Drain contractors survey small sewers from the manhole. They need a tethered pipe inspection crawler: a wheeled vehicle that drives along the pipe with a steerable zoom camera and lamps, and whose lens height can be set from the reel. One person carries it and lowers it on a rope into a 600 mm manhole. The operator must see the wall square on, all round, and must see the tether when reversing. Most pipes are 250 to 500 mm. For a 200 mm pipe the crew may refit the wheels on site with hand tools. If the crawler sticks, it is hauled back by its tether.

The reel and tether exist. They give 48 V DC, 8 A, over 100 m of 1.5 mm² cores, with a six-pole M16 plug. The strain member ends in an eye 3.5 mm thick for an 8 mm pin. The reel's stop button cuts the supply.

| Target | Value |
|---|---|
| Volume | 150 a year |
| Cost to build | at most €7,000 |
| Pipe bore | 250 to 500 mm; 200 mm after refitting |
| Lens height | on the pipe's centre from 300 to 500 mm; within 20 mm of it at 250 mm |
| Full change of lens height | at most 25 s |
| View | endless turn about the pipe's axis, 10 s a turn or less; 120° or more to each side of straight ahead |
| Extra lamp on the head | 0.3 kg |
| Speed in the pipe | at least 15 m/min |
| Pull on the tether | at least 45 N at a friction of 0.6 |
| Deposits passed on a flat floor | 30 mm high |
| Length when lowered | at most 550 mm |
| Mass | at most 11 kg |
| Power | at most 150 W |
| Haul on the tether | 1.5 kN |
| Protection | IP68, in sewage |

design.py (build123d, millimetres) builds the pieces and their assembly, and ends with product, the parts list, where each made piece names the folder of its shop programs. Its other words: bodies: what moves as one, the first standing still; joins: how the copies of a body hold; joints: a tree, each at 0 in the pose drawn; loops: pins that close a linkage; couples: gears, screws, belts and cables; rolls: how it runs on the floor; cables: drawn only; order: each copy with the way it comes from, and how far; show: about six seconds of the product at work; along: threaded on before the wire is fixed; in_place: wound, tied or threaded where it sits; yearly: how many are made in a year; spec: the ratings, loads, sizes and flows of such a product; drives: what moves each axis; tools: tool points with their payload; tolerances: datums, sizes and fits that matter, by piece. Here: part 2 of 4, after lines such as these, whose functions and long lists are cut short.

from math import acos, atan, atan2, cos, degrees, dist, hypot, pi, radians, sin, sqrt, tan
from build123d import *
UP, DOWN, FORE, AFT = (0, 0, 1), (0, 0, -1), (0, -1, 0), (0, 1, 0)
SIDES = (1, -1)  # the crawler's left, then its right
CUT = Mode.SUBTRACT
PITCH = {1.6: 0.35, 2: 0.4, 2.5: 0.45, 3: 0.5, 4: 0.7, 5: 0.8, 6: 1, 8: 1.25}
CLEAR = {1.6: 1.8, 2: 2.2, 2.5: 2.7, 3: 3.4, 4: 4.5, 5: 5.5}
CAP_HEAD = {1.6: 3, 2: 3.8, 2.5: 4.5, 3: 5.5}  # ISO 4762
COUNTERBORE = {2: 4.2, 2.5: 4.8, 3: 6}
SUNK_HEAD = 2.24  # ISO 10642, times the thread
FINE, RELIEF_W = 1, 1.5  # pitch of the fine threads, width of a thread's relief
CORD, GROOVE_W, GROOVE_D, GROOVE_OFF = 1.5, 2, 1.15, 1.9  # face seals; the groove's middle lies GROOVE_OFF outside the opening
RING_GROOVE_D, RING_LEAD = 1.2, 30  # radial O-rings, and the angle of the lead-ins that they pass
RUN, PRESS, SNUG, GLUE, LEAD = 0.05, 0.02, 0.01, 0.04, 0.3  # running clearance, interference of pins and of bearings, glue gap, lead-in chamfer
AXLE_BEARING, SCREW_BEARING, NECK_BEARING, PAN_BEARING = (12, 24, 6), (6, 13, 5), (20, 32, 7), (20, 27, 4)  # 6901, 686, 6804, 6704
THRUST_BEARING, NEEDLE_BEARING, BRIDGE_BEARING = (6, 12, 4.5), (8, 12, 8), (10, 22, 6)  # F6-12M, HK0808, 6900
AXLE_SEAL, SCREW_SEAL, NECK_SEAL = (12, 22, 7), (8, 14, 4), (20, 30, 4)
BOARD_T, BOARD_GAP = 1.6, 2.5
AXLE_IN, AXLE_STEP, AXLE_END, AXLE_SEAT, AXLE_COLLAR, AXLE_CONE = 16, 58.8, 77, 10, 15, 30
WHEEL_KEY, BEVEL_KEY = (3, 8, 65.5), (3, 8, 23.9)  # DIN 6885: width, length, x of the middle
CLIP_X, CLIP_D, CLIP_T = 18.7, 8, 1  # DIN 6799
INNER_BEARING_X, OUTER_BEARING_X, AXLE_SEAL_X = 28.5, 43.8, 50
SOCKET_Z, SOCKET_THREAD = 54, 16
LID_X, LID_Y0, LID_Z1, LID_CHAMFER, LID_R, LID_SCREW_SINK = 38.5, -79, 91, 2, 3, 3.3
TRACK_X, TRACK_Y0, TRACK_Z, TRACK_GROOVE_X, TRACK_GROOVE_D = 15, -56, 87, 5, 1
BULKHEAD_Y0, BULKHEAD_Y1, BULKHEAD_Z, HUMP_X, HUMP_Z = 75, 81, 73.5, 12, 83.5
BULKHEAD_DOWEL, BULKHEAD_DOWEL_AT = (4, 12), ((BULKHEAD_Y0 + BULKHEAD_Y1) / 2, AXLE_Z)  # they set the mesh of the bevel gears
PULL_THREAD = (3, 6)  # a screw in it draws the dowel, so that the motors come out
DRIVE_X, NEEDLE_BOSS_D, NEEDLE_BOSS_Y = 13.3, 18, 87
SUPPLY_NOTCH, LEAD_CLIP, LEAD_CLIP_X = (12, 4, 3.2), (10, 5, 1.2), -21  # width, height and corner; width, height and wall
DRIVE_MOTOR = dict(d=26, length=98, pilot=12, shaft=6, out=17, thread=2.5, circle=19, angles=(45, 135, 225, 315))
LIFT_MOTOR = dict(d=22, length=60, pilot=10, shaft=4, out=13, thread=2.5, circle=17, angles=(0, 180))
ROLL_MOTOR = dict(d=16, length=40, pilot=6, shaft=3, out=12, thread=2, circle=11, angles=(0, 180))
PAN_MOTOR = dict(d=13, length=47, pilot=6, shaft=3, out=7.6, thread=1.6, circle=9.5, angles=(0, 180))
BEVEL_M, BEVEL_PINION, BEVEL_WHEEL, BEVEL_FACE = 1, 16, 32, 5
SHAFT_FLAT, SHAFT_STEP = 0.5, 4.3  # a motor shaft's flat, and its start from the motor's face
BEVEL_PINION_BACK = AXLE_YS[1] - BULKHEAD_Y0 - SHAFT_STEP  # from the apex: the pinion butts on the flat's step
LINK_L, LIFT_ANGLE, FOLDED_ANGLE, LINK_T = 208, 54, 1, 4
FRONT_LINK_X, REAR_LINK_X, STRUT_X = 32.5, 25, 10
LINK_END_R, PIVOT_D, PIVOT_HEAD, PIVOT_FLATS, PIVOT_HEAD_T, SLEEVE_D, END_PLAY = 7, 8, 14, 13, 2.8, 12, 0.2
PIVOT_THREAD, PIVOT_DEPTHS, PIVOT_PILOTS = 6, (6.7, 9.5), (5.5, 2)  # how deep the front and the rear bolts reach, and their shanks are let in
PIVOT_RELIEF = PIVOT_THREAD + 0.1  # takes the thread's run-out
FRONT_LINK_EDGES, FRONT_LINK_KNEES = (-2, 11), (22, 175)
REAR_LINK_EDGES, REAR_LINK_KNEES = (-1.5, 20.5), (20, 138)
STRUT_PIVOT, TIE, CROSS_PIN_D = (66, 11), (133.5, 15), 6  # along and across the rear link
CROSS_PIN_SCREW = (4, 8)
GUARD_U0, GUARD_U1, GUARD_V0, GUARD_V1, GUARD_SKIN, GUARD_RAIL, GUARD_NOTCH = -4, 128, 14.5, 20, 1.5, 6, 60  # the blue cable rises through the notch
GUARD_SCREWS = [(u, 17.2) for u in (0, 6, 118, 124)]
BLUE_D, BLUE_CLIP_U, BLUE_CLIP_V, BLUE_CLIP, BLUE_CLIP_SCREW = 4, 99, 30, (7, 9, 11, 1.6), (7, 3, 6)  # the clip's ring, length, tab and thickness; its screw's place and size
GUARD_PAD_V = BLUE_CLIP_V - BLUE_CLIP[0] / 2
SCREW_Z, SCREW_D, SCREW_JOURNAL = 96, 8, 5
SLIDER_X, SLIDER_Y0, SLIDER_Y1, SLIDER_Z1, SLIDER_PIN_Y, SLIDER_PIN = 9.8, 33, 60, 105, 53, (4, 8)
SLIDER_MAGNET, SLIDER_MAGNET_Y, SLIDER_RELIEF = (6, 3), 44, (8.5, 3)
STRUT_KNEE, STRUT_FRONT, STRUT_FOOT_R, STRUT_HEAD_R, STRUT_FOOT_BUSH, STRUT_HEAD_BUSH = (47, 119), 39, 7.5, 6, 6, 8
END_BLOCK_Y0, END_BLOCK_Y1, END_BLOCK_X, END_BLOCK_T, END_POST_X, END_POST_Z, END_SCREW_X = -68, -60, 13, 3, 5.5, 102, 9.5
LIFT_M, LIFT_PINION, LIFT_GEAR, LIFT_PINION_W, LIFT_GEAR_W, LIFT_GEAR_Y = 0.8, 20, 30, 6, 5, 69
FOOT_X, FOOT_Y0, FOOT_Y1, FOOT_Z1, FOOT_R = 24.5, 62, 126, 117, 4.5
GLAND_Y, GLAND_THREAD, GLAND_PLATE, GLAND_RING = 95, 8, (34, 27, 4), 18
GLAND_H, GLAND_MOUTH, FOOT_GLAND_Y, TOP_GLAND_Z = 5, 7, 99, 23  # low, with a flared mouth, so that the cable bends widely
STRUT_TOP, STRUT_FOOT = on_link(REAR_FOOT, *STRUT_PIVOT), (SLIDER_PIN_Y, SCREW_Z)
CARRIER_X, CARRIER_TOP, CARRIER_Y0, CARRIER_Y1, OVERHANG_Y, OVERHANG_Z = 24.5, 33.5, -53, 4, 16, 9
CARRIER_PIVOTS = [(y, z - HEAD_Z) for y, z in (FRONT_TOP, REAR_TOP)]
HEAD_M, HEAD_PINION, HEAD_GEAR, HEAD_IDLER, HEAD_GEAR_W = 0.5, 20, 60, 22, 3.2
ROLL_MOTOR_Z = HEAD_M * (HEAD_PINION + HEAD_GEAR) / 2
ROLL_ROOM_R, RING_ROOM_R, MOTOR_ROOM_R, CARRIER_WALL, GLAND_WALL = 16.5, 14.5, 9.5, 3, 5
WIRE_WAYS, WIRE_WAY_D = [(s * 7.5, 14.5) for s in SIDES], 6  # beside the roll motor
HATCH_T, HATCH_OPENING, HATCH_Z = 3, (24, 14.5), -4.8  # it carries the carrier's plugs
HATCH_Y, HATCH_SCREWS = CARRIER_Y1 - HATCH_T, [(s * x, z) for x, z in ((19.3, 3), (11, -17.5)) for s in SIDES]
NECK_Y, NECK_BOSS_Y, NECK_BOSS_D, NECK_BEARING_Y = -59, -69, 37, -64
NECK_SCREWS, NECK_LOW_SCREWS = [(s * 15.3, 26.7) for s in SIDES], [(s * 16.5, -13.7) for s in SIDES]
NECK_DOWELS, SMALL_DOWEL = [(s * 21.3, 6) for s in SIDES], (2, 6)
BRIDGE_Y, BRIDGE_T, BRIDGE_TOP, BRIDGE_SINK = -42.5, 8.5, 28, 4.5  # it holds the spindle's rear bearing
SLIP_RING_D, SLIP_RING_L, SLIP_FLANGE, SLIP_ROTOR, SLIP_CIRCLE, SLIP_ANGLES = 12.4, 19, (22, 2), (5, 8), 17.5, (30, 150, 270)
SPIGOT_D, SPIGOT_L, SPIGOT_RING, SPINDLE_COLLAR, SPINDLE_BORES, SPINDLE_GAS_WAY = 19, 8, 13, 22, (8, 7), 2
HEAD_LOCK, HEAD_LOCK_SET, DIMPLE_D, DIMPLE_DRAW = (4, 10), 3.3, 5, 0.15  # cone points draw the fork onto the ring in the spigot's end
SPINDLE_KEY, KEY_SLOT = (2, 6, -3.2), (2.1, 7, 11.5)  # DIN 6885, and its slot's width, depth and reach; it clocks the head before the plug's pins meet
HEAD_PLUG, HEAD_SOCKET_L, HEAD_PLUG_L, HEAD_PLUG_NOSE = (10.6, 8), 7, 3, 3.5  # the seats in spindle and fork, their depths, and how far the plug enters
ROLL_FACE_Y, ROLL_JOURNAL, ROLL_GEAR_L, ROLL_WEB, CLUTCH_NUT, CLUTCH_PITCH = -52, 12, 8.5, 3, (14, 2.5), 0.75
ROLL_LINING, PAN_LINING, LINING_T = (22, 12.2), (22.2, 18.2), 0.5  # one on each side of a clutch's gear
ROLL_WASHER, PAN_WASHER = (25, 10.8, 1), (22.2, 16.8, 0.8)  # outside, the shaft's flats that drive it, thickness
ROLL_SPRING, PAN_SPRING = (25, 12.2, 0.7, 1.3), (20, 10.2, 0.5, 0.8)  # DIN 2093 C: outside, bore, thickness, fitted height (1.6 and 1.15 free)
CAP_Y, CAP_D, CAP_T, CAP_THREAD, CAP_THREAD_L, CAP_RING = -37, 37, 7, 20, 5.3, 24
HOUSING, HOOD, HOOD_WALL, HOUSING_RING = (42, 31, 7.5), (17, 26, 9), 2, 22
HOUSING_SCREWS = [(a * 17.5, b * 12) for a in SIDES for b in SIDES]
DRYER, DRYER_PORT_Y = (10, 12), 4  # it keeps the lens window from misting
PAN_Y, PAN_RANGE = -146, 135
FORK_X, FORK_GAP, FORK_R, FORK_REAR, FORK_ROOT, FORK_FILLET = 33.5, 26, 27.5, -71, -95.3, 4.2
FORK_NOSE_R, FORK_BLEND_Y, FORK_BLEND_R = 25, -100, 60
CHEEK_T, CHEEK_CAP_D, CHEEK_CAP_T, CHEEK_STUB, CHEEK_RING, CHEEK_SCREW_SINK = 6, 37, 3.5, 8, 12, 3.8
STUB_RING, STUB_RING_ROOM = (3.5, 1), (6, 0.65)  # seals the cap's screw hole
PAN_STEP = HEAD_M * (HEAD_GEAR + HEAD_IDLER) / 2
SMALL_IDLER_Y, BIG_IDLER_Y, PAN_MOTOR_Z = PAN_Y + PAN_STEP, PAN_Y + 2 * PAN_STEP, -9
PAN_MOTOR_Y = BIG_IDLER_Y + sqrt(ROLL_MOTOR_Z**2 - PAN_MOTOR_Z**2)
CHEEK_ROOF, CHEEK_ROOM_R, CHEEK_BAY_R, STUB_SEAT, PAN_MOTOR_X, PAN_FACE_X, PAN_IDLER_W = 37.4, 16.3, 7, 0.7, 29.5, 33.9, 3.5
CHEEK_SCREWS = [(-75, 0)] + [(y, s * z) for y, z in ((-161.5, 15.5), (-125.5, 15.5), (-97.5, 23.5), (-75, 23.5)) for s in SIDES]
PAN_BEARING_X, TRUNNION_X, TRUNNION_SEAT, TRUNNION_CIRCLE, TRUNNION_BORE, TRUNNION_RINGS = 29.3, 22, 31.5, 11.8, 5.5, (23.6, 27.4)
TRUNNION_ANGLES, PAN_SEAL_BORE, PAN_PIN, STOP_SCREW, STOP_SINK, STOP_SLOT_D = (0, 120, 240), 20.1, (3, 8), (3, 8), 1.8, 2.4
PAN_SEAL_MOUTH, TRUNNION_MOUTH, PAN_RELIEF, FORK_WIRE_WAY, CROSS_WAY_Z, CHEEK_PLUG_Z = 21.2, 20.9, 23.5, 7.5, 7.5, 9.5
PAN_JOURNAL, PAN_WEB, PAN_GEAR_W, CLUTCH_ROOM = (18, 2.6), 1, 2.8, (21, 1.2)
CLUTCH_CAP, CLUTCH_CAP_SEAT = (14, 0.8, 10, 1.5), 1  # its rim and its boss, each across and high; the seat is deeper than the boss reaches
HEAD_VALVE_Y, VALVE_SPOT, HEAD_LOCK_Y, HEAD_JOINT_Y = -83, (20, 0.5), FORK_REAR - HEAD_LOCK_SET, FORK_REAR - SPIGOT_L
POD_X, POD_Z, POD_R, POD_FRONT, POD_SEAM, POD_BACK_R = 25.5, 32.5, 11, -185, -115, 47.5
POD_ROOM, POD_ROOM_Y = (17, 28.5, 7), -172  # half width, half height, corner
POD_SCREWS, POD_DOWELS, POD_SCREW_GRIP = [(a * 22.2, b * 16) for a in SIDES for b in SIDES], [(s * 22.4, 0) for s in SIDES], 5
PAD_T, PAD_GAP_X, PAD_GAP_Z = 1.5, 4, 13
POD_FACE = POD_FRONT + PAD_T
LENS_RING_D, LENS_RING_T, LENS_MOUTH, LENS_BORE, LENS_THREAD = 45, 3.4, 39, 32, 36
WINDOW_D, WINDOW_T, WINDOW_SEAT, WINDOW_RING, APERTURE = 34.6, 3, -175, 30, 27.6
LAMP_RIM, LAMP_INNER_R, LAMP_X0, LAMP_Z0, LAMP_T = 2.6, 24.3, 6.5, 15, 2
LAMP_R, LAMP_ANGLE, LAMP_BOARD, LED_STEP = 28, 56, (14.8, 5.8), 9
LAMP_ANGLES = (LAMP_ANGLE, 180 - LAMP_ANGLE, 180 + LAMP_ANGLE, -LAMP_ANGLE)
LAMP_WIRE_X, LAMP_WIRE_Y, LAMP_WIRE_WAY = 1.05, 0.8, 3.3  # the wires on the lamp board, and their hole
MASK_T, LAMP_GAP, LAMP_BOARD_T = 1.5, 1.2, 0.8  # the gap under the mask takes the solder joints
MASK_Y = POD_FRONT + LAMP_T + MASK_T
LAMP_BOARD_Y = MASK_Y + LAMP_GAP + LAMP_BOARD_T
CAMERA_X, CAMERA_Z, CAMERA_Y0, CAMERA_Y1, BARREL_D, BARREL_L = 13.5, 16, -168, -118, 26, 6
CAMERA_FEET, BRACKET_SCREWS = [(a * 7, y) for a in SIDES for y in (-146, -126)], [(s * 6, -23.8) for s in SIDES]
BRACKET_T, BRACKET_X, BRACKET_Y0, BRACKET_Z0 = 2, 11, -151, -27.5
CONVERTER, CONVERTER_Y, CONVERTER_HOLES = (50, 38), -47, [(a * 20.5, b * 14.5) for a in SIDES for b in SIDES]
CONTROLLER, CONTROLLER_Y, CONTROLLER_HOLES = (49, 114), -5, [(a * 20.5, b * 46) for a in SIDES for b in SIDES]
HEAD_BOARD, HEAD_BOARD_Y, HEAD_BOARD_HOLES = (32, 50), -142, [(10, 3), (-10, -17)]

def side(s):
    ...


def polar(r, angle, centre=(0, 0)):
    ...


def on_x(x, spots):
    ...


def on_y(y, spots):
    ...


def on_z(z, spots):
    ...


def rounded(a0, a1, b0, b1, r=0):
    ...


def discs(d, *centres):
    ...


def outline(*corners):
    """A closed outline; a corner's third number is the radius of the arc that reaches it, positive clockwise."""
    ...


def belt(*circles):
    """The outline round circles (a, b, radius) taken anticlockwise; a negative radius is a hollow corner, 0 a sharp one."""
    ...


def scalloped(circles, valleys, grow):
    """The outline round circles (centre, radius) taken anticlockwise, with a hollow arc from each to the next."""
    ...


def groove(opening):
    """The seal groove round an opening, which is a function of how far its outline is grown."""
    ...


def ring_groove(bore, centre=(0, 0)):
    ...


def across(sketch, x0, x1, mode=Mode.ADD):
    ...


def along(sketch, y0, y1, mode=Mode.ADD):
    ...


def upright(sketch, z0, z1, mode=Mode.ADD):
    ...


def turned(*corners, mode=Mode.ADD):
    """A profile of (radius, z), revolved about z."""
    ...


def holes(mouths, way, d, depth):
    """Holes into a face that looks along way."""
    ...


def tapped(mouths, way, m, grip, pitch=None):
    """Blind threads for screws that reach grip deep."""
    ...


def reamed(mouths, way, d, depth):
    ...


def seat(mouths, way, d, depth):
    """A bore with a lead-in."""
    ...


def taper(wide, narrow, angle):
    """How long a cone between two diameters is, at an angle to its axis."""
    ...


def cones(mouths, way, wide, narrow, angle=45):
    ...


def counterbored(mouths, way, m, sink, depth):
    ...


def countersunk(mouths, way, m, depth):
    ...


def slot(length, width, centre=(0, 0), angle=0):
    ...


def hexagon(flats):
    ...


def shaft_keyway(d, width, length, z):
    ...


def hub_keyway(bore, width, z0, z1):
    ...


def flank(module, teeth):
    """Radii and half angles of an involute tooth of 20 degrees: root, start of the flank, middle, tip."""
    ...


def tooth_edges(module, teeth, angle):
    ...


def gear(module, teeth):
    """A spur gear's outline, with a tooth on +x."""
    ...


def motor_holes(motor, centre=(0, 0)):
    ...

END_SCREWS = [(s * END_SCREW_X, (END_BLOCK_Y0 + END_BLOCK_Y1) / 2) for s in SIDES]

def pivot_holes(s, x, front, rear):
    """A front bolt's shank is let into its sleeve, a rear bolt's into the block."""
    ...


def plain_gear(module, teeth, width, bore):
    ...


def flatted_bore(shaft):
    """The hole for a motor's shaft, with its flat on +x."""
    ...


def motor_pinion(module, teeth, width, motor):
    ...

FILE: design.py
def make_lift_pinion():
    return motor_pinion(LIFT_M, LIFT_PINION, LIFT_PINION_W, LIFT_MOTOR)


def make_slider():
    floor = TRACK_Z + RUN
    with BuildPart() as slider:
        upright(rounded(-SLIDER_X, SLIDER_X, SLIDER_Y0, SLIDER_Y1), floor, SLIDER_Z1)
        chamfer(slider.edges().filter_by(Axis.Y).group_by(Axis.Z)[-1], 1.5)
        holes([(0, SLIDER_Y0, SCREW_Z)], FORE, SCREW_D, SLIDER_Y1 - SLIDER_Y0)
        holes([(0, SLIDER_Y1, SCREW_Z)], AFT, *SLIDER_RELIEF)  # the slider meets the foot block before the thread ends
        holes([(0, SLIDER_MAGNET_Y, floor)], DOWN, SLIDER_MAGNET[0] + 0.1, SLIDER_MAGNET[1] + 0.2)
        for s in SIDES:
            reamed(on_x(s * SLIDER_X, [STRUT_FOOT]), side(s), SLIDER_PIN[0] - PRESS, SLIDER_PIN[1] / 2)
    return slider.part


def make_end_block():
    top = LID_Z1 + END_BLOCK_T
    with BuildPart() as block:
        upright(rounded(-END_BLOCK_X, END_BLOCK_X, END_BLOCK_Y0, END_BLOCK_Y1, 1.5), LID_Z1, top)
        upright(rounded(-END_POST_X, END_POST_X, END_BLOCK_Y0, END_BLOCK_Y1), top, END_POST_Z)
        seat([(0, END_BLOCK_Y1, SCREW_Z)], AFT, SCREW_JOURNAL, END_BLOCK_Y1 - END_BLOCK_Y0)
        holes(on_z(top, END_SCREWS), UP, CLEAR[2.5], END_BLOCK_T)
    return block.part


def from_strut_foot(spot):
    return spot[0] - STRUT_FOOT[0], spot[1] - STRUT_FOOT[1]


def make_strut():
    (knee_y, knee_z), front = from_strut_foot(STRUT_KNEE), STRUT_FRONT - SLIDER_PIN_Y
    with BuildPart() as strut:
        upright(belt((0, 0, STRUT_FOOT_R), (STRUT_FOOT_R + 10, knee_z - 9, -10), (*from_strut_foot(STRUT_TOP), STRUT_HEAD_R),
                     (front + 6, knee_z, 6), (front + 2, 2 - STRUT_FOOT_R, 2)), 0, LINK_T)
        holes([(0, 0, LINK_T)], UP, STRUT_FOOT_BUSH, LINK_T)
        holes([(*from_strut_foot(STRUT_TOP), LINK_T)], UP, STRUT_HEAD_BUSH, LINK_T)
        holes([(knee_y, knee_z, LINK_T)], UP, CLEAR[3], LINK_T)
    return strut.part


def make_front_link():
    """Drawn along -x, with its back toward +y."""
    (belly, back), (low, high) = FRONT_LINK_EDGES, FRONT_LINK_KNEES
    with BuildPart() as link:
        upright(belt((0, 0, LINK_END_R), (-low, back - 12, 12), (-high, back - 12, 12), (-LINK_L, 0, LINK_END_R),
                     (-high, belly - 30, -30), (-low, belly - 30, -30)), 0, LINK_T)
        holes([(0, 0, LINK_T), (-LINK_L, 0, LINK_T)], UP, PIVOT_D, LINK_T)
    return link.part


def make_rear_link():
    (belly, back), (low, high) = REAR_LINK_EDGES, REAR_LINK_KNEES
    with BuildPart() as link:
        upright(belt((0, 0, LINK_END_R), (1, back - 4, 4), (-high, back - 12, 12), (-LINK_L, 0, LINK_END_R),
                     (-high, belly - 30, -30), (-low, belly - 30, -30)), 0, LINK_T)
        holes([(0, 0, LINK_T), (-LINK_L, 0, LINK_T)], UP, PIVOT_D, LINK_T)
        holes([(-u, v, LINK_T) for u, v in (STRUT_PIVOT, TIE)], UP, CROSS_PIN_D, LINK_T)
        holes([(-u, v, LINK_T) for u, v in GUARD_SCREWS], UP, CLEAR[2.5], LINK_T)
    return link.part


def make_cable_guard():
    """Drawn like the links, between which it lies."""
    x, channel = REAR_LINK_X, REAR_LINK_X - GUARD_RAIL
    (ring, length, tab, t), (screw_x, m, screw_l) = BLUE_CLIP, BLUE_CLIP_SCREW
    with BuildPart() as guard:
        upright(rounded(-GUARD_U1, -GUARD_U0, GUARD_V0, GUARD_V1), -x, x)
        upright(rounded(-GUARD_U1, -GUARD_U0, GUARD_V0, GUARD_V1 - GUARD_SKIN), -channel, channel, CUT)
        along(rounded(-GUARD_NOTCH, GUARD_NOTCH, -12, 12, 8), GUARD_V0, GUARD_V1, CUT)
        along(rounded(-BLUE_CLIP_U - length / 2, -BLUE_CLIP_U + length / 2, -ring / 2, tab, 1), GUARD_V1, GUARD_PAD_V)  # the clip on it holds the cable off the pins
        tapped([(-BLUE_CLIP_U, GUARD_PAD_V, screw_x)], AFT, m, screw_l - t)
        for way in (UP, DOWN):
            holes([(-u, v, way[2] * x) for u, v in GUARD_SCREWS], way, 2.5, GUARD_RAIL - 0.5)
            holes([(-u, v, way[2] * x) for u, v in GUARD_SCREWS], way, 2.5 - PITCH[2.5], GUARD_RAIL + 1)
    return guard.part


def tie_bar(d, length, m, grip):
    r = d / 2
    with BuildPart() as bar:
        turned((0, 0), (r - LEAD, 0), (r, LEAD), (r, length - LEAD), (r - LEAD, length), (0, length))
        tapped([(0, 0, 0)], DOWN, m, grip)
        tapped([(0, 0, length)], UP, m, grip)
    return bar.part


CROSS_PIN_L = 2 * (REAR_LINK_X + LINK_T)


def make_cross_pin():
    """It goes through both rear links; the screws only keep it there. Hardened: a stalled lift bends it with up to 270 MPa."""
    return tie_bar(CROSS_PIN_D - RUN, CROSS_PIN_L, *CROSS_PIN_SCREW)


def make_strut_spacer():
    return tie_bar(CROSS_PIN_D + 1, 2 * STRUT_X, 3, 6)


# A rear bolt's shoulder is clamped in the block, a front bolt's in its sleeve, with 3 N m: length of the shank, and of the threaded end
SLEEVE_L = FRONT_LINK_X - END_PLAY - FOOT_X
SLEEVE_FLOOR = SLEEVE_L - PIVOT_PILOTS[0]
FRONT_BOLT = (PIVOT_PILOTS[0] + LINK_T + 2 * END_PLAY, SLEEVE_FLOOR + PIVOT_DEPTHS[0])
REAR_BOLT = (PIVOT_PILOTS[1] + REAR_LINK_X + LINK_T + END_PLAY - FOOT_X, PIVOT_DEPTHS[1] - PIVOT_PILOTS[1])


def pivot_bolt(grip, length):
    """The thread runs out before the shoulder, with no undercut."""
    r, shank, head, top = PIVOT_THREAD / 2, (PIVOT_D - RUN) / 2, PIVOT_HEAD / 2, grip + PIVOT_HEAD_T
    with BuildPart() as bolt:
        turned((0, -length), (r - 0.6, -length), (r, 0.6 - length), (r, 0), (shank - LEAD / 2, 0), (shank, LEAD / 2),
               (shank, grip), (head, grip), (head, top - 0.8), (head - 0.8, top), (0, top))
        upright(hexagon(PIVOT_FLATS), -length, top, Mode.INTERSECT)
    return bolt.part


def make_rear_pivot():
    return pivot_bolt(*REAR_BOLT)


def make_front_pivot():
    return pivot_bolt(*FRONT_BOLT)


def tube(outside, bore, length):
    with BuildPart() as piece:
        upright(discs(outside), 0, length)
        holes([(0, 0, length)], UP, bore, length)
    return piece.part


def make_pivot_sleeve():
    r = SLEEVE_D / 2
    with BuildPart() as sleeve:
        turned((0, 0), (r, 0), (r, SLEEVE_L - 0.5), (r - 0.5, SLEEVE_L), (0, SLEEVE_L))
        holes([(0, 0, SLEEVE_L)], UP, PIVOT_RELIEF, SLEEVE_L)
        seat([(0, 0, SLEEVE_L)], UP, PIVOT_D, PIVOT_PILOTS[0])
    return sleeve.part


# ---- Carrier and roll joint
def carrier_section(top=CARRIER_TOP):
    return outline((-CARRIER_X, top), (-CARRIER_X, 0), (0, -CARRIER_X, -CARRIER_X), (CARRIER_X, 0, -CARRIER_X), (CARRIER_X, top))


def roll_room(grow=0):
    return belt((0, 0, ROLL_ROOM_R + grow), (0, ROLL_MOTOR_Z, MOTOR_ROOM_R + grow))


def hatch_opening(grow=0):
    return slot(HATCH_OPENING[0] + 2 * grow, HATCH_OPENING[1] + 2 * grow, (0, HATCH_Z))


BRIDGE_BACK = BRIDGE_Y + BRIDGE_T

def make_carrier():
    with BuildPart() as carrier:
        along(carrier_section(), CARRIER_Y0, HATCH_Y)
        along(rounded(-CARRIER_X, CARRIER_X, OVERHANG_Z, CARRIER_TOP), HATCH_Y, OVERHANG_Y)
        along(roll_room(), CARRIER_Y0, BRIDGE_BACK, CUT)
        along(belt((0, 0, RING_ROOM_R), (0, ROLL_MOTOR_Z, MOTOR_ROOM_R)), BRIDGE_BACK, HATCH_Y - CARRIER_WALL, CUT)
        along(discs(2 * MOTOR_ROOM_R, (0, ROLL_MOTOR_Z)), CARRIER_Y0, OVERHANG_Y - GLAND_WALL, CUT)
        along(discs(WIRE_WAY_D, *WIRE_WAYS), HATCH_Y - CARRIER_WALL, OVERHANG_Y - GLAND_WALL, CUT)
        along(groove(roll_room), CARRIER_Y0, CARRIER_Y0 + GROOVE_D, CUT)
        tapped(on_y(CARRIER_Y0, NECK_SCREWS), FORE, 3, 5.3)
        tapped(on_y(CARRIER_Y0, NECK_LOW_SCREWS), FORE, 2.5, 4.7)
        reamed(on_y(CARRIER_Y0, NECK_DOWELS), FORE, SMALL_DOWEL[0], SMALL_DOWEL[1] / 2)
        holes([(0, OVERHANG_Y, TOP_GLAND_Z)], AFT, GLAND_THREAD, GLAND_WALL)
        along(hatch_opening(), HATCH_Y - CARRIER_WALL, HATCH_Y, CUT)
        tapped(on_y(HATCH_Y, HATCH_SCREWS), AFT, 2.5, 5)
        for s in SIDES:
            pivot_holes(s, CARRIER_X, *CARRIER_PIVOTS)
        holes([(0, CAP_Y, CARRIER_TOP)], UP, CAP_THREAD, CARRIER_TOP - ROLL_MOTOR_Z)
        upright(ring_groove(CAP_RING, (0, CAP_Y)), CARRIER_TOP - GROOVE_D, CARRIER_TOP, CUT)
        upright(ring_groove(HOUSING_RING), CARRIER_TOP - GROOVE_D, CARRIER_TOP, CUT)
        tapped(on_z(CARRIER_TOP, HOUSING_SCREWS), UP, 2.5, 4.5)
        holes([(0, DRYER_PORT_Y, CARRIER_TOP)], UP, 8, CARRIER_TOP - ROLL_MOTOR_Z)
    return carrier.part


def make_carrier_hatch():
    with BuildPart() as hatch:
        along(carrier_section(OVERHANG_Z - 0.2), HATCH_Y, CARRIER_Y1)
        along(groove(hatch_opening), HATCH_Y, HATCH_Y + GROOVE_D, CUT)
        countersunk(on_y(CARRIER_Y1, HATCH_SCREWS), AFT, 2.5, HATCH_T)
    return hatch.part


def make_neck_plate():
    thick = CARRIER_Y0 - NECK_Y
    with BuildPart() as plate:
        along(carrier_section(), NECK_Y, CARRIER_Y0)
        along(discs(NECK_BOSS_D), NECK_BOSS_Y, NECK_Y)
        seat([(0, NECK_BOSS_Y, 0)], FORE, NECK_SEAL[1], NECK_SEAL[2])
        holes([(0, NECK_BOSS_Y, 0)], FORE, NECK_SEAL[1] - 2, NECK_BEARING_Y - NECK_BOSS_Y)
        seat([(0, CARRIER_Y0, 0)], AFT, NECK_BEARING[1] - SNUG, CARRIER_Y0 - NECK_BEARING_Y)
        counterbored(on_y(NECK_Y, NECK_SCREWS), FORE, 3, 3.3, thick)
        counterbored(on_y(NECK_Y, NECK_LOW_SCREWS), FORE, 2.5, 2.7, thick)
        reamed(on_y(CARRIER_Y0, NECK_DOWELS), AFT, SMALL_DOWEL[0] + RUN, SMALL_DOWEL[1] / 2 + 0.5)
    return plate.part


SLIP_SCREWS = [polar(SLIP_CIRCLE / 2, angle) for angle in SLIP_ANGLES]
ROLL_SCREWS = motor_holes(ROLL_MOTOR, (0, ROLL_MOTOR_Z))


def make_motor_bridge():  # it fits the carrier's room and rests on its step
    with BuildPart() as bridge:
        along(roll_room(-PRESS), BRIDGE_Y, BRIDGE_BACK)
        split(bisect_by=Plane.XY.offset(BRIDGE_TOP), keep=Keep.BOTTOM)  # clears the service cap, and lets the gas by
        chamfer(bridge.edges().group_by(Axis.Y)[-1], LEAD)
        seat([(0, BRIDGE_Y, 0)], FORE, BRIDGE_BEARING[1] - SNUG, BRIDGE_BEARING[2])
        holes([(0, BRIDGE_Y, 0)], FORE, BRIDGE_BEARING[1] - 2, BRIDGE_BEARING[2] + 0.5)
        holes([(0, BRIDGE_BACK, 0)], AFT, SLIP_ROTOR[0] + 1, BRIDGE_T)
        holes(on_y(BRIDGE_BACK, SLIP_SCREWS), AFT, 2, SLIP_FLANGE[1])
        holes([(0, BRIDGE_BACK, ROLL_MOTOR_Z)], AFT, ROLL_MOTOR["pilot"], 2)
        holes([(0, BRIDGE_BACK, ROLL_MOTOR_Z)], AFT, CLEAR[ROLL_MOTOR["shaft"]], BRIDGE_T)
        counterbored(on_y(BRIDGE_Y, ROLL_SCREWS), FORE, 2, BRIDGE_SINK, BRIDGE_T)
    return bridge.part


def ring_seat(d, z):
    """A groove for a radial O-ring that seals in a bore of d."""
    root = d / 2 - RING_GROOVE_D
    turned((root, z - GROOVE_W / 2), (d / 2, z - GROOVE_W / 2), (d / 2, z + GROOVE_W / 2), (root, z + GROOVE_W / 2), mode=CUT)


# The roll clutch, from the spindle's collar: lining, gear, lining, washer, spring, nut
ROLL_GEAR_Y = ROLL_FACE_Y + LINING_T
ROLL_WASHER_Y = ROLL_GEAR_Y + ROLL_WEB + LINING_T
CLUTCH_NUT_Y = ROLL_WASHER_Y + ROLL_WASHER[2] + ROLL_SPRING[3]
# Along the spindle, from the fork's rear face; it has end play between its two bearings
SPINDLE_SEAT, SPINDLE_FACE, SPINDLE_STEP, SPINDLE_L = (y - FORK_REAR for y in (NECK_BEARING_Y + NECK_BEARING[2] + END_PLAY, ROLL_FACE_Y, BRIDGE_Y, BRIDGE_Y + BRIDGE_BEARING[2]))
SPINDLE_FLATS, SPINDLE_THREAD = ROLL_WASHER_Y - LEAD - FORK_REAR, ROLL_WASHER_Y + ROLL_WASHER[2] - FORK_REAR
DIMPLE_Z = DIMPLE_DRAW - HEAD_LOCK_SET


def shaft_flats(d, across_flats, z0, z1):
    for s in SIDES:
        upright(rounded(-d / 2, d / 2, s * across_flats / 2, s * d / 2), z0, z1, CUT)


def head_plug_outline(grow=0):
    return slot(HEAD_PLUG[0] + 2 * grow, HEAD_PLUG[1] + 2 * grow)


def make_spindle():
    spigot, r, collar, journal, tail = (SPIGOT_D - 0.03) / 2, NECK_BEARING[0] / 2, SPINDLE_COLLAR / 2, ROLL_JOURNAL / 2, BRIDGE_BEARING[0] / 2
    wide, narrow = (d / 2 for d in SPINDLE_BORES)
    with BuildPart() as spindle:
        turned((wide, -SPIGOT_L), (spigot - LEAD, -SPIGOT_L), (spigot, LEAD - SPIGOT_L), (spigot, 0), (r, taper(2 * r, 2 * spigot, 20)), (r, SPINDLE_SEAT),
               (collar, SPINDLE_SEAT), (collar, SPINDLE_FACE), (journal, SPINDLE_FACE), (journal, SPINDLE_STEP - LEAD), (journal - LEAD, SPINDLE_STEP), (tail, SPINDLE_STEP),
               (tail, SPINDLE_L - LEAD), (tail - LEAD, SPINDLE_L), (narrow, SPINDLE_L), (narrow, SPINDLE_FACE - 1), (wide, SPINDLE_FACE - 1))
        shaft_flats(ROLL_JOURNAL, ROLL_WASHER[1], SPINDLE_FLATS, SPINDLE_STEP)
        upright(head_plug_outline(), -SPIGOT_L, HEAD_SOCKET_L - SPIGOT_L, CUT)
        shaft_keyway(SPIGOT_D, *SPINDLE_KEY)
        upright(ring_groove(SPIGOT_RING), -SPIGOT_L, GROOVE_D - SPIGOT_L, CUT)
        holes([(0, collar, (SPINDLE_SEAT + SPINDLE_FACE) / 2)], AFT, SPINDLE_GAS_WAY, collar)  # one gas fill for head and carrier
        for s in SIDES:
            cones([(0, s * SPIGOT_D / 2, DIMPLE_Z)], (0, s, 0), DIMPLE_D, 0)
    return spindle.part


def clutch_gear(width, bore, web, washer):
    """It turns on its shaft between two linings, which a disc spring in its recess presses."""
    with BuildPart() as wheel:
        upright(gear(HEAD_M, HEAD_GEAR), 0, width)
        seat([(0, 0, 0)], DOWN, bore + RUN, web)
        holes([(0, 0, width)], UP, washer[0] + 0.4, width - web)
    return wheel.part


def keyed_washer(shaft, outside, across_flats, t):
    """It turns with the shaft, so a slipping clutch neither rubs on its spring nor undoes its setting."""
    with BuildSketch() as hole:
        Circle(shaft / 2 + 0.1)
        Rectangle(outside, across_flats + 0.2, mode=Mode.INTERSECT)
    with BuildPart() as washer:
        upright(discs(outside), 0, t)
        upright(hole.sketch, 0, t, CUT)
    return washer.part


def make_clutch_washer():
    return keyed_washer(ROLL_JOURNAL, *ROLL_WASHER)


def make_roll_gear():
    return clutch_gear(ROLL_GEAR_L, ROLL_JOURNAL, ROLL_WEB, ROLL_WASHER)


def make_head_pinion():
    return motor_pinion(HEAD_M, HEAD_PINION, HEAD_GEAR_W, ROLL_MOTOR)


def make_service_cap():
    r, top = CAP_THREAD / 2, CAP_D / 2
    with BuildPart() as cap:
        turned((0, -CAP_THREAD_L), (r - LEAD, -CAP_THREAD_L), (r, LEAD - CAP_THREAD_L), (r, -RELIEF_W), (r - 0.7, -RELIEF_W), (r - 0.7, 0), (top, 0), (top, CAP_T - 0.6), (top - 0.6, CAP_T), (0, CAP_T))
        holes([(s * 5, 0, CAP_T) for s in SIDES], UP, 2, 3)  # for a pin spanner
    return cap.part


def make_rear_housing():
    (w, l, t), (hood_w, hood_l, hood_h) = HOUSING, HOOD
    with BuildPart() as housing:
        upright(rounded(-w / 2, w / 2, -l / 2, l / 2, 2.5), 0, t)
        upright(rounded(-hood_w / 2, hood_w / 2, -hood_l / 2, hood_l / 2, 4.5), t, t + hood_h)
        fillet(housing.edges().group_by(Axis.Z)[-1], 2)
        upright(rounded(-6, 6, -8, 7, 3.2), 0, t + hood_h - HOOD_WALL, CUT)
        holes(on_z(t, HOUSING_SCREWS), UP, CLEAR[2.5], t)
    return housing.part


# ---- Fork and pan joint
def cheek_side(grow=0):
    z, blend = FORK_R + grow, FORK_BLEND_R + grow
    return belt((PAN_Y, 0, FORK_NOSE_R + grow), (FORK_BLEND_Y, blend - z, blend), (FORK_REAR, -z, 0), (FORK_REAR, z, 0), (FORK_BLEND_Y, z - blend, blend))


def cheek_room(grow=0):
    pan, idler = ((PAN_Y, 0), CHEEK_ROOM_R), ((BIG_IDLER_Y, 0), CHEEK_ROOM_R)
    return scalloped([pan, idler, ((PAN_MOTOR_Y, PAN_MOTOR_Z), CHEEK_BAY_R), ((PAN_MOTOR_Y, -PAN_MOTOR_Z), CHEEK_BAY_R), idler], [12, 6, 8, 6, 12], grow)


PAN_SCREWS = motor_holes(PAN_MOTOR, (PAN_MOTOR_Y, PAN_MOTOR_Z))
TRUNNION_SCREWS = [polar(TRUNNION_CIRCLE / 2, angle) for angle in TRUNNION_ANGLES]
PAN_PIN_X = CHEEK_ROOF - 0.2 - PAN_PIN[1]


def make_fork():
    with BuildPart() as fork:
        across(cheek_side(), -FORK_X, FORK_X)
        upright(rounded(-FORK_GAP, FORK_GAP, POD_FRONT, FORK_ROOT, FORK_FILLET), -FORK_R, FORK_R, CUT)
        for s in SIDES:
            across(groove(cheek_room), s * (FORK_X - GROOVE_D), s * FORK_X, CUT)
            seat([(s * FORK_X, PAN_Y, 0)], side(s), PAN_BEARING[1] - SNUG, FORK_X - PAN_BEARING_X)
            holes([(s * PAN_BEARING_X, PAN_Y, 0)], side(s), PAN_RELIEF, LEAD)
            holes([(s * PAN_BEARING_X, PAN_Y, 0)], side(s), PAN_SEAL_BORE, PAN_BEARING_X - FORK_GAP)
            cones([(s * (PAN_BEARING_X - LEAD), PAN_Y, 0)], side(s), PAN_SEAL_MOUTH, PAN_SEAL_BORE, RING_LEAD)
            holes([(s * FORK_X, BIG_IDLER_Y, 0)], side(s), CHEEK_STUB, STUB_SEAT)
            tapped([(s * (FORK_X - STUB_SEAT), BIG_IDLER_Y, 0)], side(s), 3, 3.8)
            tapped(on_x(s * FORK_X, CHEEK_SCREWS), side(s), 2.5, 3.8)
        reamed([(FORK_X, SMALL_IDLER_Y, 0)], side(1), PAN_PIN[0] - PRESS, FORK_X - PAN_PIN_X)
        holes([(-FORK_X, SMALL_IDLER_Y, 0)], side(-1), STOP_SCREW[0], FORK_X - FORK_GAP)
        holes([(-FORK_X, SMALL_IDLER_Y, 0)], side(-1), COUNTERBORE[STOP_SCREW[0]], STOP_SINK)
        holes([(-FORK_X, PAN_MOTOR_Y, PAN_MOTOR_Z)], side(-1), PAN_MOTOR["d"] + 0.2, FORK_X + PAN_MOTOR_X)
        holes([(FORK_X, PAN_MOTOR_Y, PAN_MOTOR_Z)], side(1), PAN_MOTOR["d"] + 0.2, 2)
        holes([(FORK_X, PAN_MOTOR_Y, PAN_MOTOR_Z)], side(1), PAN_MOTOR["pilot"], FORK_X - PAN_MOTOR_X)
        holes(on_x(FORK_X, PAN_SCREWS), side(1), CLEAR[1.6], FORK_X - PAN_MOTOR_X)
        holes([(-FORK_X, PAN_MOTOR_Y, CROSS_WAY_Z)], side(-1), 10, FORK_X + FORK_WIRE_WAY / 2)  # wire way
        seat([(0, FORK_REAR, 0)], AFT, SPIGOT_D, SPIGOT_L)
        along(slot(KEY_SLOT[2], KEY_SLOT[0], (KEY_SLOT[2] / 2, 0)), FORK_REAR - KEY_SLOT[1], FORK_REAR, CUT)
        along(head_plug_outline(), HEAD_JOINT_Y - HEAD_PLUG_L, HEAD_JOINT_Y, CUT)
        holes([(0, FORK_REAR, 0)], AFT, FORK_WIRE_WAY, 20)
        for way in (UP, DOWN):
            holes([(0, HEAD_LOCK_Y, way[2] * FORK_R)], way, HEAD_LOCK[0], FORK_R)
            holes([(0, HEAD_LOCK_Y, way[2] * FORK_R)], way, CLEAR[4], 7)
        holes([(0, HEAD_VALVE_Y, FORK_R)], UP, *VALVE_SPOT)
        tapped([(0, HEAD_VALVE_Y, FORK_R - VALVE_SPOT[1])], UP, 5, 5)
        holes([(0, HEAD_VALVE_Y, FORK_R)], UP, 2.5, FORK_R - CROSS_WAY_Z)
    return fork.part


def make_cheek_cover():
    """Drawn as on the left cheek."""
    top = FORK_X + CHEEK_T
    with BuildPart() as cover:
        loft([Plane.YZ.offset(FORK_X + 0.5) * cheek_side(), Plane.YZ.offset(top) * cheek_side(0.5 - CHEEK_T)], ruled=True)
        across(cheek_side(), FORK_X, FORK_X + 0.5)
        across(cheek_room(), FORK_X, CHEEK_ROOF, CUT)
        holes([(CHEEK_ROOF, PAN_Y, 0)], side(-1), *CLUTCH_ROOM)
        across(ring_groove(CHEEK_RING, (BIG_IDLER_Y, 0)), top - GROOVE_D, top, CUT)
        holes([(top, BIG_IDLER_Y, 0)], side(1), CHEEK_STUB, CHEEK_T)
        counterbored(on_x(top, CHEEK_SCREWS), side(1), 2.5, CHEEK_SCREW_SINK, CHEEK_T)
    return cover.part


STUB_L = CHEEK_T + STUB_SEAT - 0.1


def make_cheek_cap():
    """Its stub is the big idler's axle on the left, and the post for the wire loop on the right."""
    r, stub = CHEEK_CAP_D / 2, (CHEEK_STUB - RUN) / 2
    with BuildPart() as cap:
        turned((0, -STUB_L), (stub - LEAD, -STUB_L), (stub, LEAD - STUB_L), (stub, 0), (r, 0), (r, CHEEK_CAP_T - 1), (r - 1, CHEEK_CAP_T), (0, CHEEK_CAP_T))
        countersunk([(0, 0, CHEEK_CAP_T)], UP, 3, CHEEK_CAP_T + STUB_L)
        holes([(0, 0, -STUB_L)], DOWN, *STUB_RING_ROOM)
        holes([(s * 9, 0, CHEEK_CAP_T) for s in SIDES], UP, 1.8, 1.5)
    return cap.part


def trunnion(end):
    """The shank of a trunnion; z counts from the head's middle."""
    r, land, collar = PAN_BEARING[0] / 2, (PAN_BEARING[0] - RUN) / 2, PAN_BEARING_X + PAN_BEARING[2]
    turned((0, TRUNNION_X), (land - LEAD, TRUNNION_X), (land, TRUNNION_X + LEAD), (land, PAN_BEARING_X - LEAD), (r, PAN_BEARING_X), (r, collar),
           (r + 1.1, collar), (r + 1.1, end), (0, end))
    for z in TRUNNION_RINGS:
        ring_seat(2 * r, z)


# The pan clutch, from the trunnion's collar: lining, gear, lining, washer, spring, cap
PAN_GEAR_X, JOURNAL_END = PAN_FACE_X + LINING_T, PAN_FACE_X + PAN_JOURNAL[1]
PAN_WASHER_X = PAN_GEAR_X + PAN_WEB + LINING_T
CLUTCH_CAP_X = PAN_WASHER_X + PAN_WASHER[2] + PAN_SPRING[3]


def make_gear_trunnion():
    with BuildPart() as shaft:
        trunnion(PAN_FACE_X)
        upright(discs(PAN_JOURNAL[0]), PAN_FACE_X, JOURNAL_END)
        shaft_flats(PAN_JOURNAL[0], PAN_WASHER[1], PAN_WASHER_X - LEAD, JOURNAL_END)
        holes([(0, 0, JOURNAL_END)], UP, CLUTCH_CAP[2], CLUTCH_CAP_SEAT)
        counterbored(on_z(JOURNAL_END, TRUNNION_SCREWS), UP, 2.5, JOURNAL_END - TRUNNION_SEAT, JOURNAL_END - TRUNNION_X)
        tapped([(0, 0, JOURNAL_END)], UP, 3, 7)
    return shaft.part


def make_pan_gear():
    return clutch_gear(PAN_GEAR_W, PAN_JOURNAL[0], PAN_WEB, PAN_WASHER)


def make_pan_washer():
    return keyed_washer(PAN_JOURNAL[0], *PAN_WASHER)


def make_clutch_cap():  # it rests on the spring alone, so its screw sets the slip
    rim, t, boss, height = CLUTCH_CAP
    r = (boss - RUN) / 2
    with BuildPart() as cap:
        turned((0, -height), (r, -height), (r, 0), (rim / 2, 0), (rim / 2, t), (0, t))
        countersunk([(0, 0, t)], UP, 3, t + height)
    return cap.part


def make_wire_trunnion():
    end = TRUNNION_SEAT + 2.7
    with BuildPart() as shaft:
        trunnion(end)
        seat([(0, 0, end)], UP, TRUNNION_BORE, end - TRUNNION_X)
        counterbored(on_z(end, TRUNNION_SCREWS), UP, 2.5, end - TRUNNION_SEAT, end - TRUNNION_X)
    return shaft.part


def make_big_idler():
    return plain_gear(HEAD_M, HEAD_GEAR, PAN_IDLER_W, CHEEK_STUB)


def make_small_idler():
    return plain_gear(HEAD_M, HEAD_IDLER, PAN_IDLER_W, PAN_PIN[0] + RUN)


# ---- Pod
def pod_section(grow=0):
    return rounded(-POD_X - grow, POD_X + grow, -POD_Z - grow, POD_Z + grow, POD_R + grow)


def pod_room(grow=0):
    x, z, r = POD_ROOM
    return rounded(-x - grow, x + grow, -z - grow, z + grow, r + grow)


def lamp_outline(a=1, b=1, grow=0):
    """The corner window on the side a, b."""
    with BuildSketch() as sketch:
        add(pod_section(grow - LAMP_RIM))
        add(rounded(a * (LAMP_X0 - grow), a * POD_X, b * (LAMP_Z0 - grow), b * POD_Z), mode=Mode.INTERSECT)
        Circle(LAMP_INNER_R - grow, mode=CUT)
        fillet([v for v in sketch.vertices() if abs(v.X) < LAMP_X0 + 1 or abs(v.Y) < LAMP_Z0 + 1], 1.6 + grow)
    return sketch.sketch


def lamp_leds(angle):
    return [polar(s * LED_STEP / 2, angle + 90, polar(LAMP_R, angle)) for s in SIDES]


def stop_slot():
    """The arc that the stop screw's tip sweeps, a degree more than the pan's range."""
    with BuildSketch() as sketch:
        SlotArc(Edge.make_three_point_arc(*(polar(PAN_STEP, a, (PAN_Y, 0)) for a in (-PAN_RANGE - 1, 0, PAN_RANGE + 1))), STOP_SCREW[0] + 0.5)
    return sketch.sketch


def make_pod_shell():
    with BuildPart() as shell:
        along(pod_section(), POD_FRONT, POD_SEAM)
        chamfer(shell.edges().group_by(Axis.Y)[0], 0.8)
        for recess in (discs(LENS_RING_D + 0.6), rounded(-PAD_GAP_X, PAD_GAP_X, -POD_Z, POD_Z), rounded(-POD_X, POD_X, -PAD_GAP_Z, PAD_GAP_Z)):
            along(recess, POD_FRONT, POD_FACE, CUT)
        along(pod_room(), POD_ROOM_Y, POD_SEAM, CUT)
        along(groove(pod_room), POD_SEAM - GROOVE_D, POD_SEAM, CUT)
        holes([(0, POD_FACE, 0)], FORE, LENS_THREAD, WINDOW_SEAT - POD_FACE - 1.7)
        holes([(0, POD_FACE, 0)], FORE, LENS_THREAD - FINE, WINDOW_SEAT - POD_FACE)
        holes([(0, POD_FACE, 0)], FORE, APERTURE, POD_ROOM_Y - POD_FACE)
        along(ring_groove(WINDOW_RING), WINDOW_SEAT, WINDOW_SEAT + GROOVE_D, CUT)
        for angle in LAMP_ANGLES:
            x, z = polar(LAMP_R, angle)
            along(lamp_outline(x / abs(x), z / abs(z)), POD_FRONT, MASK_Y, CUT)
            along(slot(LAMP_BOARD[0] + 0.2, LAMP_BOARD[1] + 0.2, (x, z), angle + 90), POD_FRONT, LAMP_BOARD_Y, CUT)
        holes(on_y(LAMP_BOARD_Y, [polar(LAMP_R - LAMP_WIRE_Y, angle) for angle in LAMP_ANGLES]), FORE, LAMP_WIRE_WAY, POD_ROOM_Y - LAMP_BOARD_Y)
        tapped(on_y(POD_SEAM, POD_SCREWS), AFT, 2.5, 5)
        reamed(on_y(POD_SEAM, POD_DOWELS), AFT, SMALL_DOWEL[0], SMALL_DOWEL[1] / 2)
        for s in SIDES:
            holes([(s * POD_X, PAN_Y, 0)], side(s), PAN_BEARING[0], POD_X - TRUNNION_X)
            cones([(s * POD_X, PAN_Y, 0)], side(s), TRUNNION_MOUTH, PAN_BEARING[0], RING_LEAD)
            holes([(s * TRUNNION_X, PAN_Y + y, z) for y, z in TRUNNION_SCREWS], side(s), 2.5, TRUNNION_X - POD_ROOM[0])
        holes([(-TRUNNION_X, PAN_Y, 0)], side(-1), TRUNNION_BORE, TRUNNION_X - POD_ROOM[0])
        across(stop_slot(), -POD_X, STOP_SLOT_D - POD_X, CUT)
    return shell.part


def make_pod_back():
    with BuildPart() as back:
        along(pod_section(), POD_SEAM, PAN_Y + POD_BACK_R + 1)
        across(discs(2 * POD_BACK_R, (PAN_Y, 0)), -POD_X - 1, POD_X + 1, Mode.INTERSECT)
        along(rounded(-POD_ROOM[0], POD_ROOM[0], -15, 24.5, 4.5), POD_SEAM, POD_SEAM + 7, CUT)  # room for the leads
        grip = POD_SEAM + POD_SCREW_GRIP
        counterbored(on_y(FORK_ROOT, POD_SCREWS), AFT, 2.5, FORK_ROOT - grip, FORK_ROOT - POD_SEAM)
        reamed(on_y(POD_SEAM, POD_DOWELS), FORE, SMALL_DOWEL[0] + RUN, SMALL_DOWEL[1] / 2 + 0.5)
        tapped(on_y(POD_SEAM, BRACKET_SCREWS), FORE, 2.5, 4)
    return back.part


LENS_RING_L = WINDOW_SEAT - WINDOW_T - POD_FACE + 0.1


def make_lens_ring():
    r, top, bore = LENS_THREAD / 2, LENS_RING_D / 2, LENS_BORE / 2
    with BuildPart() as ring:
        turned((bore, -LENS_RING_L), (r - 0.6, -LENS_RING_L), (r, 0.6 - LENS_RING_L), (r, -RELIEF_W), (r - 0.7, -RELIEF_W), (r - 0.7, 0), (top, 0),
               (top, LENS_RING_T - 1), (top - 1, LENS_RING_T), (LENS_MOUTH / 2, LENS_RING_T), (bore, 0))
        upright(slot(LENS_MOUTH + 1, 2), LENS_RING_T - 1.5, LENS_RING_T, CUT)  # for the spanner
    return ring.part


def make_lamp_window():
    with BuildPart() as window:
        upright(lamp_outline(grow=-0.1), 0, LAMP_T)
    return window.part


def make_lamp_mask():
    with BuildPart() as mask:
        upright(lamp_outline(grow=-0.1), 0, MASK_T)
        holes(on_z(MASK_T, lamp_leds(LAMP_ANGLE)), UP, 5, MASK_T)
    return mask.part


def make_camera_bracket():
    top, t = -CAMERA_Z, BRACKET_T
    with BuildPart() as bracket:
        across(outline((BRACKET_Y0, top), (BRACKET_Y0, top - t), (POD_SEAM - 2 * t, top - t), (POD_SEAM - t, top - 2 * t, t), (POD_SEAM - t, BRACKET_Z0),
                       (POD_SEAM, BRACKET_Z0), (POD_SEAM, top - 2 * t), (POD_SEAM - 2 * t, top, -2 * t)), -BRACKET_X, BRACKET_X)
        holes(on_z(top, CAMERA_FEET), UP, CLEAR[2], t)
        holes(on_y(POD_SEAM, BRACKET_SCREWS), AFT, CLEAR[2.5], t)
    return bracket.part


# ---- Boards
def board(size, corner, screws, m):
    with BuildPart() as laminate:
        upright(rounded(-size[0] / 2, size[0] / 2, -size[1] / 2, size[1] / 2, corner), 0, BOARD_T)
        holes(on_z(BOARD_T, screws), UP, CLEAR[m], BOARD_T)
    return laminate.part


def make_converter_board():
    return board(CONVERTER, 5.5, CONVERTER_HOLES, 2.5)


def make_controller_board():
    return board(CONTROLLER, 3, CONTROLLER_HOLES, 2.5)


def make_head_board():
    return board(HEAD_BOARD, 2, HEAD_BOARD_HOLES, 2)


def make_lamp_board():
    with BuildPart() as laminate:
        upright(slot(*LAMP_BOARD), 0, LAMP_BOARD_T)
    return laminate.part


# ---- Bought parts
def shank(m, length, top):
    return (0, -length), (0.38 * m, -length), (m / 2, 0.12 * m - length), (m / 2, top)


def make_cap_screw(m, length):
    r = CAP_HEAD[m] / 2
    with BuildPart() as screw:
        turned(*shank(m, length, 0), (r, 0), (r, 0.9 * m), (r - 0.08 * m, m), (0, m))
        upright(hexagon(0.8 * m), 0.45 * m, m, CUT)
    return screw.part


def make_button_screw(m, length):
    r, h = 0.95 * m, 0.55 * m
    with BuildPart() as screw:
        turned(*shank(m, length, 0), (r, 0), (r, 0.15 * h), (0.4 * m, h, -1.1 * m), (0, h))
        upright(hexagon(0.62 * m), 0.25 * h, h, CUT)
    return screw.part

def make_sunk_screw(m, length):
    with BuildPart() as screw:
        turned(*shank(m, length, (1 - SUNK_HEAD) * m / 2), (SUNK_HEAD * m / 2, 0), (0, 0))
        upright(hexagon(0.66 * m), -0.44 * m, 0, CUT)
    return screw.part


def make_set_screw(m, length):
    with BuildPart() as screw:
        turned(*shank(m, length, 0), (0, 0))
        upright(hexagon(m / 2), -m / 2, 0, CUT)
    return screw.part


def make_cone_screw(m, length):
    with BuildPart() as screw:
        turned((0, -length), (m / 2, m / 2 - length), (m / 2, 0), (0, 0))
        upright(hexagon(m / 2), -m / 2, 0, CUT)
    return screw.part


def make_dowel(d, length):
    with BuildPart() as pin:
        upright(discs(d), 0, length)
        chamfer(pin.edges().filter_by(GeomType.CIRCLE), 0.1 * d)
    return pin.part


def make_key(width, length):
    with BuildPart() as key:
        across(slot(length, width, angle=90), 0, width)
    return key.part


def make_clip():
    with BuildPart() as clip:
        upright(discs(2 * CLIP_D), 0, CLIP_T)
        holes([(0, 0, CLIP_T)], UP, CLIP_D, CLIP_T)
        upright(rounded(0, CLIP_D, -0.41 * CLIP_D, 0.41 * CLIP_D), 0, CLIP_T, CUT)
    return clip.part


def make_pull_dowel():
    with BuildPart() as pin:
        add(make_dowel(*BULKHEAD_DOWEL))
        holes([(0, 0, BULKHEAD_DOWEL[1])], UP, *PULL_THREAD)
    return pin.part


def make_clutch_nut():
    across_flats, height = CLUTCH_NUT
    with BuildPart() as nut:
        upright(hexagon(across_flats), 0, height)
        holes([(0, 0, height)], UP, ROLL_JOURNAL, height)
    return nut.part


def make_cable_clip():
    """A P-clip, drawn like the guard on which it sits."""
    (ring, length, tab, t), (screw_x, m, _) = BLUE_CLIP, BLUE_CLIP_SCREW
    x0, x1 = (s * length / 2 - BLUE_CLIP_U for s in SIDES)
    with BuildPart() as clip:
        across(discs(ring, (BLUE_CLIP_V, 0)), x0, x1)
        across(rounded(GUARD_PAD_V, GUARD_PAD_V + t, -1, tab), x0, x1)
        across(discs(BLUE_D, (BLUE_CLIP_V, 0)), x0, x1, CUT)
        holes([(-BLUE_CLIP_U, GUARD_PAD_V + t, screw_x)], AFT, CLEAR[m], t)
    return clip.part


def make_lead_clip():
    w, h, wall = LEAD_CLIP
    length = BULKHEAD_Y1 - BULKHEAD_Y0
    with BuildPart() as clip:
        along(rounded(-w / 2, w / 2, 0, h), 0, length)
        along(rounded(wall - w / 2, w / 2 - wall, wall, h - wall, 1), 0, length, CUT)
        along(rounded(-0.5, 0.5, h / 2, h), 0, length, CUT)
    return clip.part


def make_disc_spring(outside, bore, t, height):
    with BuildPart() as spring:
        turned((outside / 2, 0), (outside / 2, t), (bore / 2, height), (bore / 2, height - t))
    return spring.part


def make_thrust_washer(bore):
    """One half of the thrust bearing, with its share of the balls."""
    return tube(THRUST_BEARING[1], bore, THRUST_BEARING[2] / 2)


def make_inner_ring(bore, outside, width):
    return tube(bore + 0.32 * (outside - bore), bore, width)


def make_outer_ring(bore, outside, width):
    return tube(outside, bore + 0.37 * (outside - bore), width)


def make_shaft_seal(bore, outside, width):
    """Two lips, with a grease pocket between them."""
    lip, wall, r = bore / 2 - 0.15, outside / 2 - 1, outside / 2
    with BuildPart() as seal:
        turned((lip, 0), (lip + 1.3, 0), (lip + 1.3, width - 1.5), (wall, width - 1.5), (wall, 0), (r, 0), (r, width), (lip, width), (lip, width - 0.5),
               (lip + 0.6, width / 2), (lip, 0.5))
    return seal.part


def make_o_ring(bore, cord=CORD):
    with BuildPart() as ring:
        Torus((bore + cord) / 2, cord / 2)
    return ring.part


def make_cord(opening):
    """A ring of seal cord as it lies in the groove round an opening."""
    path = opening(GROOVE_OFF).wire()
    with BuildPart() as cord:
        sweep(Plane(path @ 0, z_dir=path % 0) * discs(CORD), path)
    return cord.part


def make_gearmotor(motor):
    """The case, with its face on z = 0: gearhead, motor and encoder."""
    r, length, head = motor["d"] / 2, motor["length"], 0.38 * motor["length"]
    with BuildPart() as case:
        turned((0, -length), (r - 1, -length), (r - 1, 8 - length), (r - 0.3, 8 - length), (r - 0.3, -head), (r, -head), (r, 0),
               (motor["pilot"] / 2 - 0.02, 0), (motor["pilot"] / 2 - 0.02, 1.2), (0, 1.2))
        holes([(0, 0, 1.2)], UP, motor["shaft"] + RUN, 9.3)
        holes(on_z(0, motor_holes(motor)), UP, motor["thread"], 6)
    return case.part


def make_motor_shaft(motor):
    r = motor["shaft"] / 2
    with BuildPart() as shaft:
        turned((0, -8), (r, -8), (r, motor["out"] - LEAD), (r - LEAD, motor["out"]), (0, motor["out"]))
        upright(rounded(r - SHAFT_FLAT, r, -r, r), SHAFT_STEP, motor["out"], CUT)
    return shaft.part


def bevel(teeth, mate, hub, back, bore, phase):
    """A straight bevel gear with its apex on the origin and its hub toward -z."""
    cone, reach = atan(teeth / mate), BEVEL_M * hypot(teeth, mate) / 2
    virtual, toe = teeth / cos(cone), 1 - BEVEL_FACE / reach
    root_r, root_z = BEVEL_M * (teeth / 2 - 1.2 * cos(cone)), -BEVEL_M * (mate / 2 + 1.2 * sin(cone))
    edges = tooth_edges(BEVEL_M, virtual, 0)
    sunk = BEVEL_M * (virtual / 2 - 1.6), flank(BEVEL_M, virtual)[0][1]
    heel = Plane((0, 0, -reach / cos(cone)), x_dir=(cos(cone), 0, sin(cone)), z_dir=(-sin(cone), 0, cos(cone)))
    foot = Wire.make_polygon([edges[-1] @ 1, polar(sunk[0], sunk[1]), polar(sunk[0], -sunk[1]), edges[0] @ 0], close=False)
    section = heel * Wire(edges + foot.edges())
    tooth = Solid.make_loft([section, section.scale(toe, about=(0, 0, 0))], ruled=True)
    with BuildPart() as wheel:
        turned((0, -back), (hub / 2, -back), (hub / 2, root_z - 0.9), (root_r - 0.1, root_z - 0.9), (root_r, root_z + 0.1), (root_r * toe, root_z * toe + 0.1), (0, root_z * toe + 0.1))
        with PolarLocations(0, teeth, start_angle=phase):
            add(tooth)
        upright(bore, -back, 0, CUT)
    return wheel.part


def make_bevel_wheel():
    back = INNER_BEARING_X - 0.5 - DRIVE_X
    with BuildPart() as wheel:
        add(bevel(BEVEL_WHEEL, BEVEL_PINION, 18, back, discs(AXLE_SEAT), 0))
        hub_keyway(AXLE_SEAT, BEVEL_KEY[0], -back, 0)
    return wheel.part


def make_bevel_pinion():
    """Its hub runs in the needle bearing."""
    return bevel(BEVEL_PINION, BEVEL_WHEEL, NEEDLE_BEARING[0], BEVEL_PINION_BACK, flatted_bore(DRIVE_MOTOR["shaft"]), 180 / BEVEL_PINION)


def make_tether_socket():
    with BuildPart() as socket:
        turned((0, -12), (SOCKET_THREAD / 2, -12), (SOCKET_THREAD / 2, 0), (10, 0), (10, 15), (9.5, 15.5), (7, 15.5), (7, 6), (0, 6))
        upright(hexagon(22), 0, 4)
        upright(rounded(-1, 1, 6, 7.5), 6, 14)  # key
        upright(discs(1.2, *[polar(4, 60 * k) for k in range(6)]), 6, 12)
    return socket.part


def make_gland():
    with BuildPart() as gland:
        turned((0, -4), (GLAND_THREAD / 2, -4), (GLAND_THREAD / 2, 0), (4.5, 0), (4.5, GLAND_H), (0, GLAND_H))
        upright(hexagon(11), 0, 3)
        holes([(0, 0, GLAND_H)], UP, BLUE_D, GLAND_H + 4)
        cones([(0, 0, GLAND_H)], UP, GLAND_MOUTH, BLUE_D, 25)
    return gland.part


def make_fill_valve(cap):
    with BuildPart() as valve:
        turned((0, -5), (2.5, -5), (2.5, 0), (3, 0), (3, 2.5), (cap / 2, 2.5), (cap / 2, 6), (cap / 2 - 1, 7), (0, 7))
        upright(hexagon(8), 0, 2)
    return valve.part


def make_drain_plug():
    with BuildPart() as plug:
        turned(*shank(5, 5, 0), (5.5, 0), (5.5, 4), (4, 6), (0, 6))
        upright(hexagon(4), 2.5, 6, CUT)
    return plug.part


def make_ball_stud():
    with BuildPart() as stud:
        turned((0, -5), (2.5, -5), (2.5, 0), (2.2, 0), (2.2, 3.5), (0, 3.5))
        upright(hexagon(7), 0, 1.8)
        with Locations((0, 0, 6.5)):
            Sphere(4.2)
    return stud.part
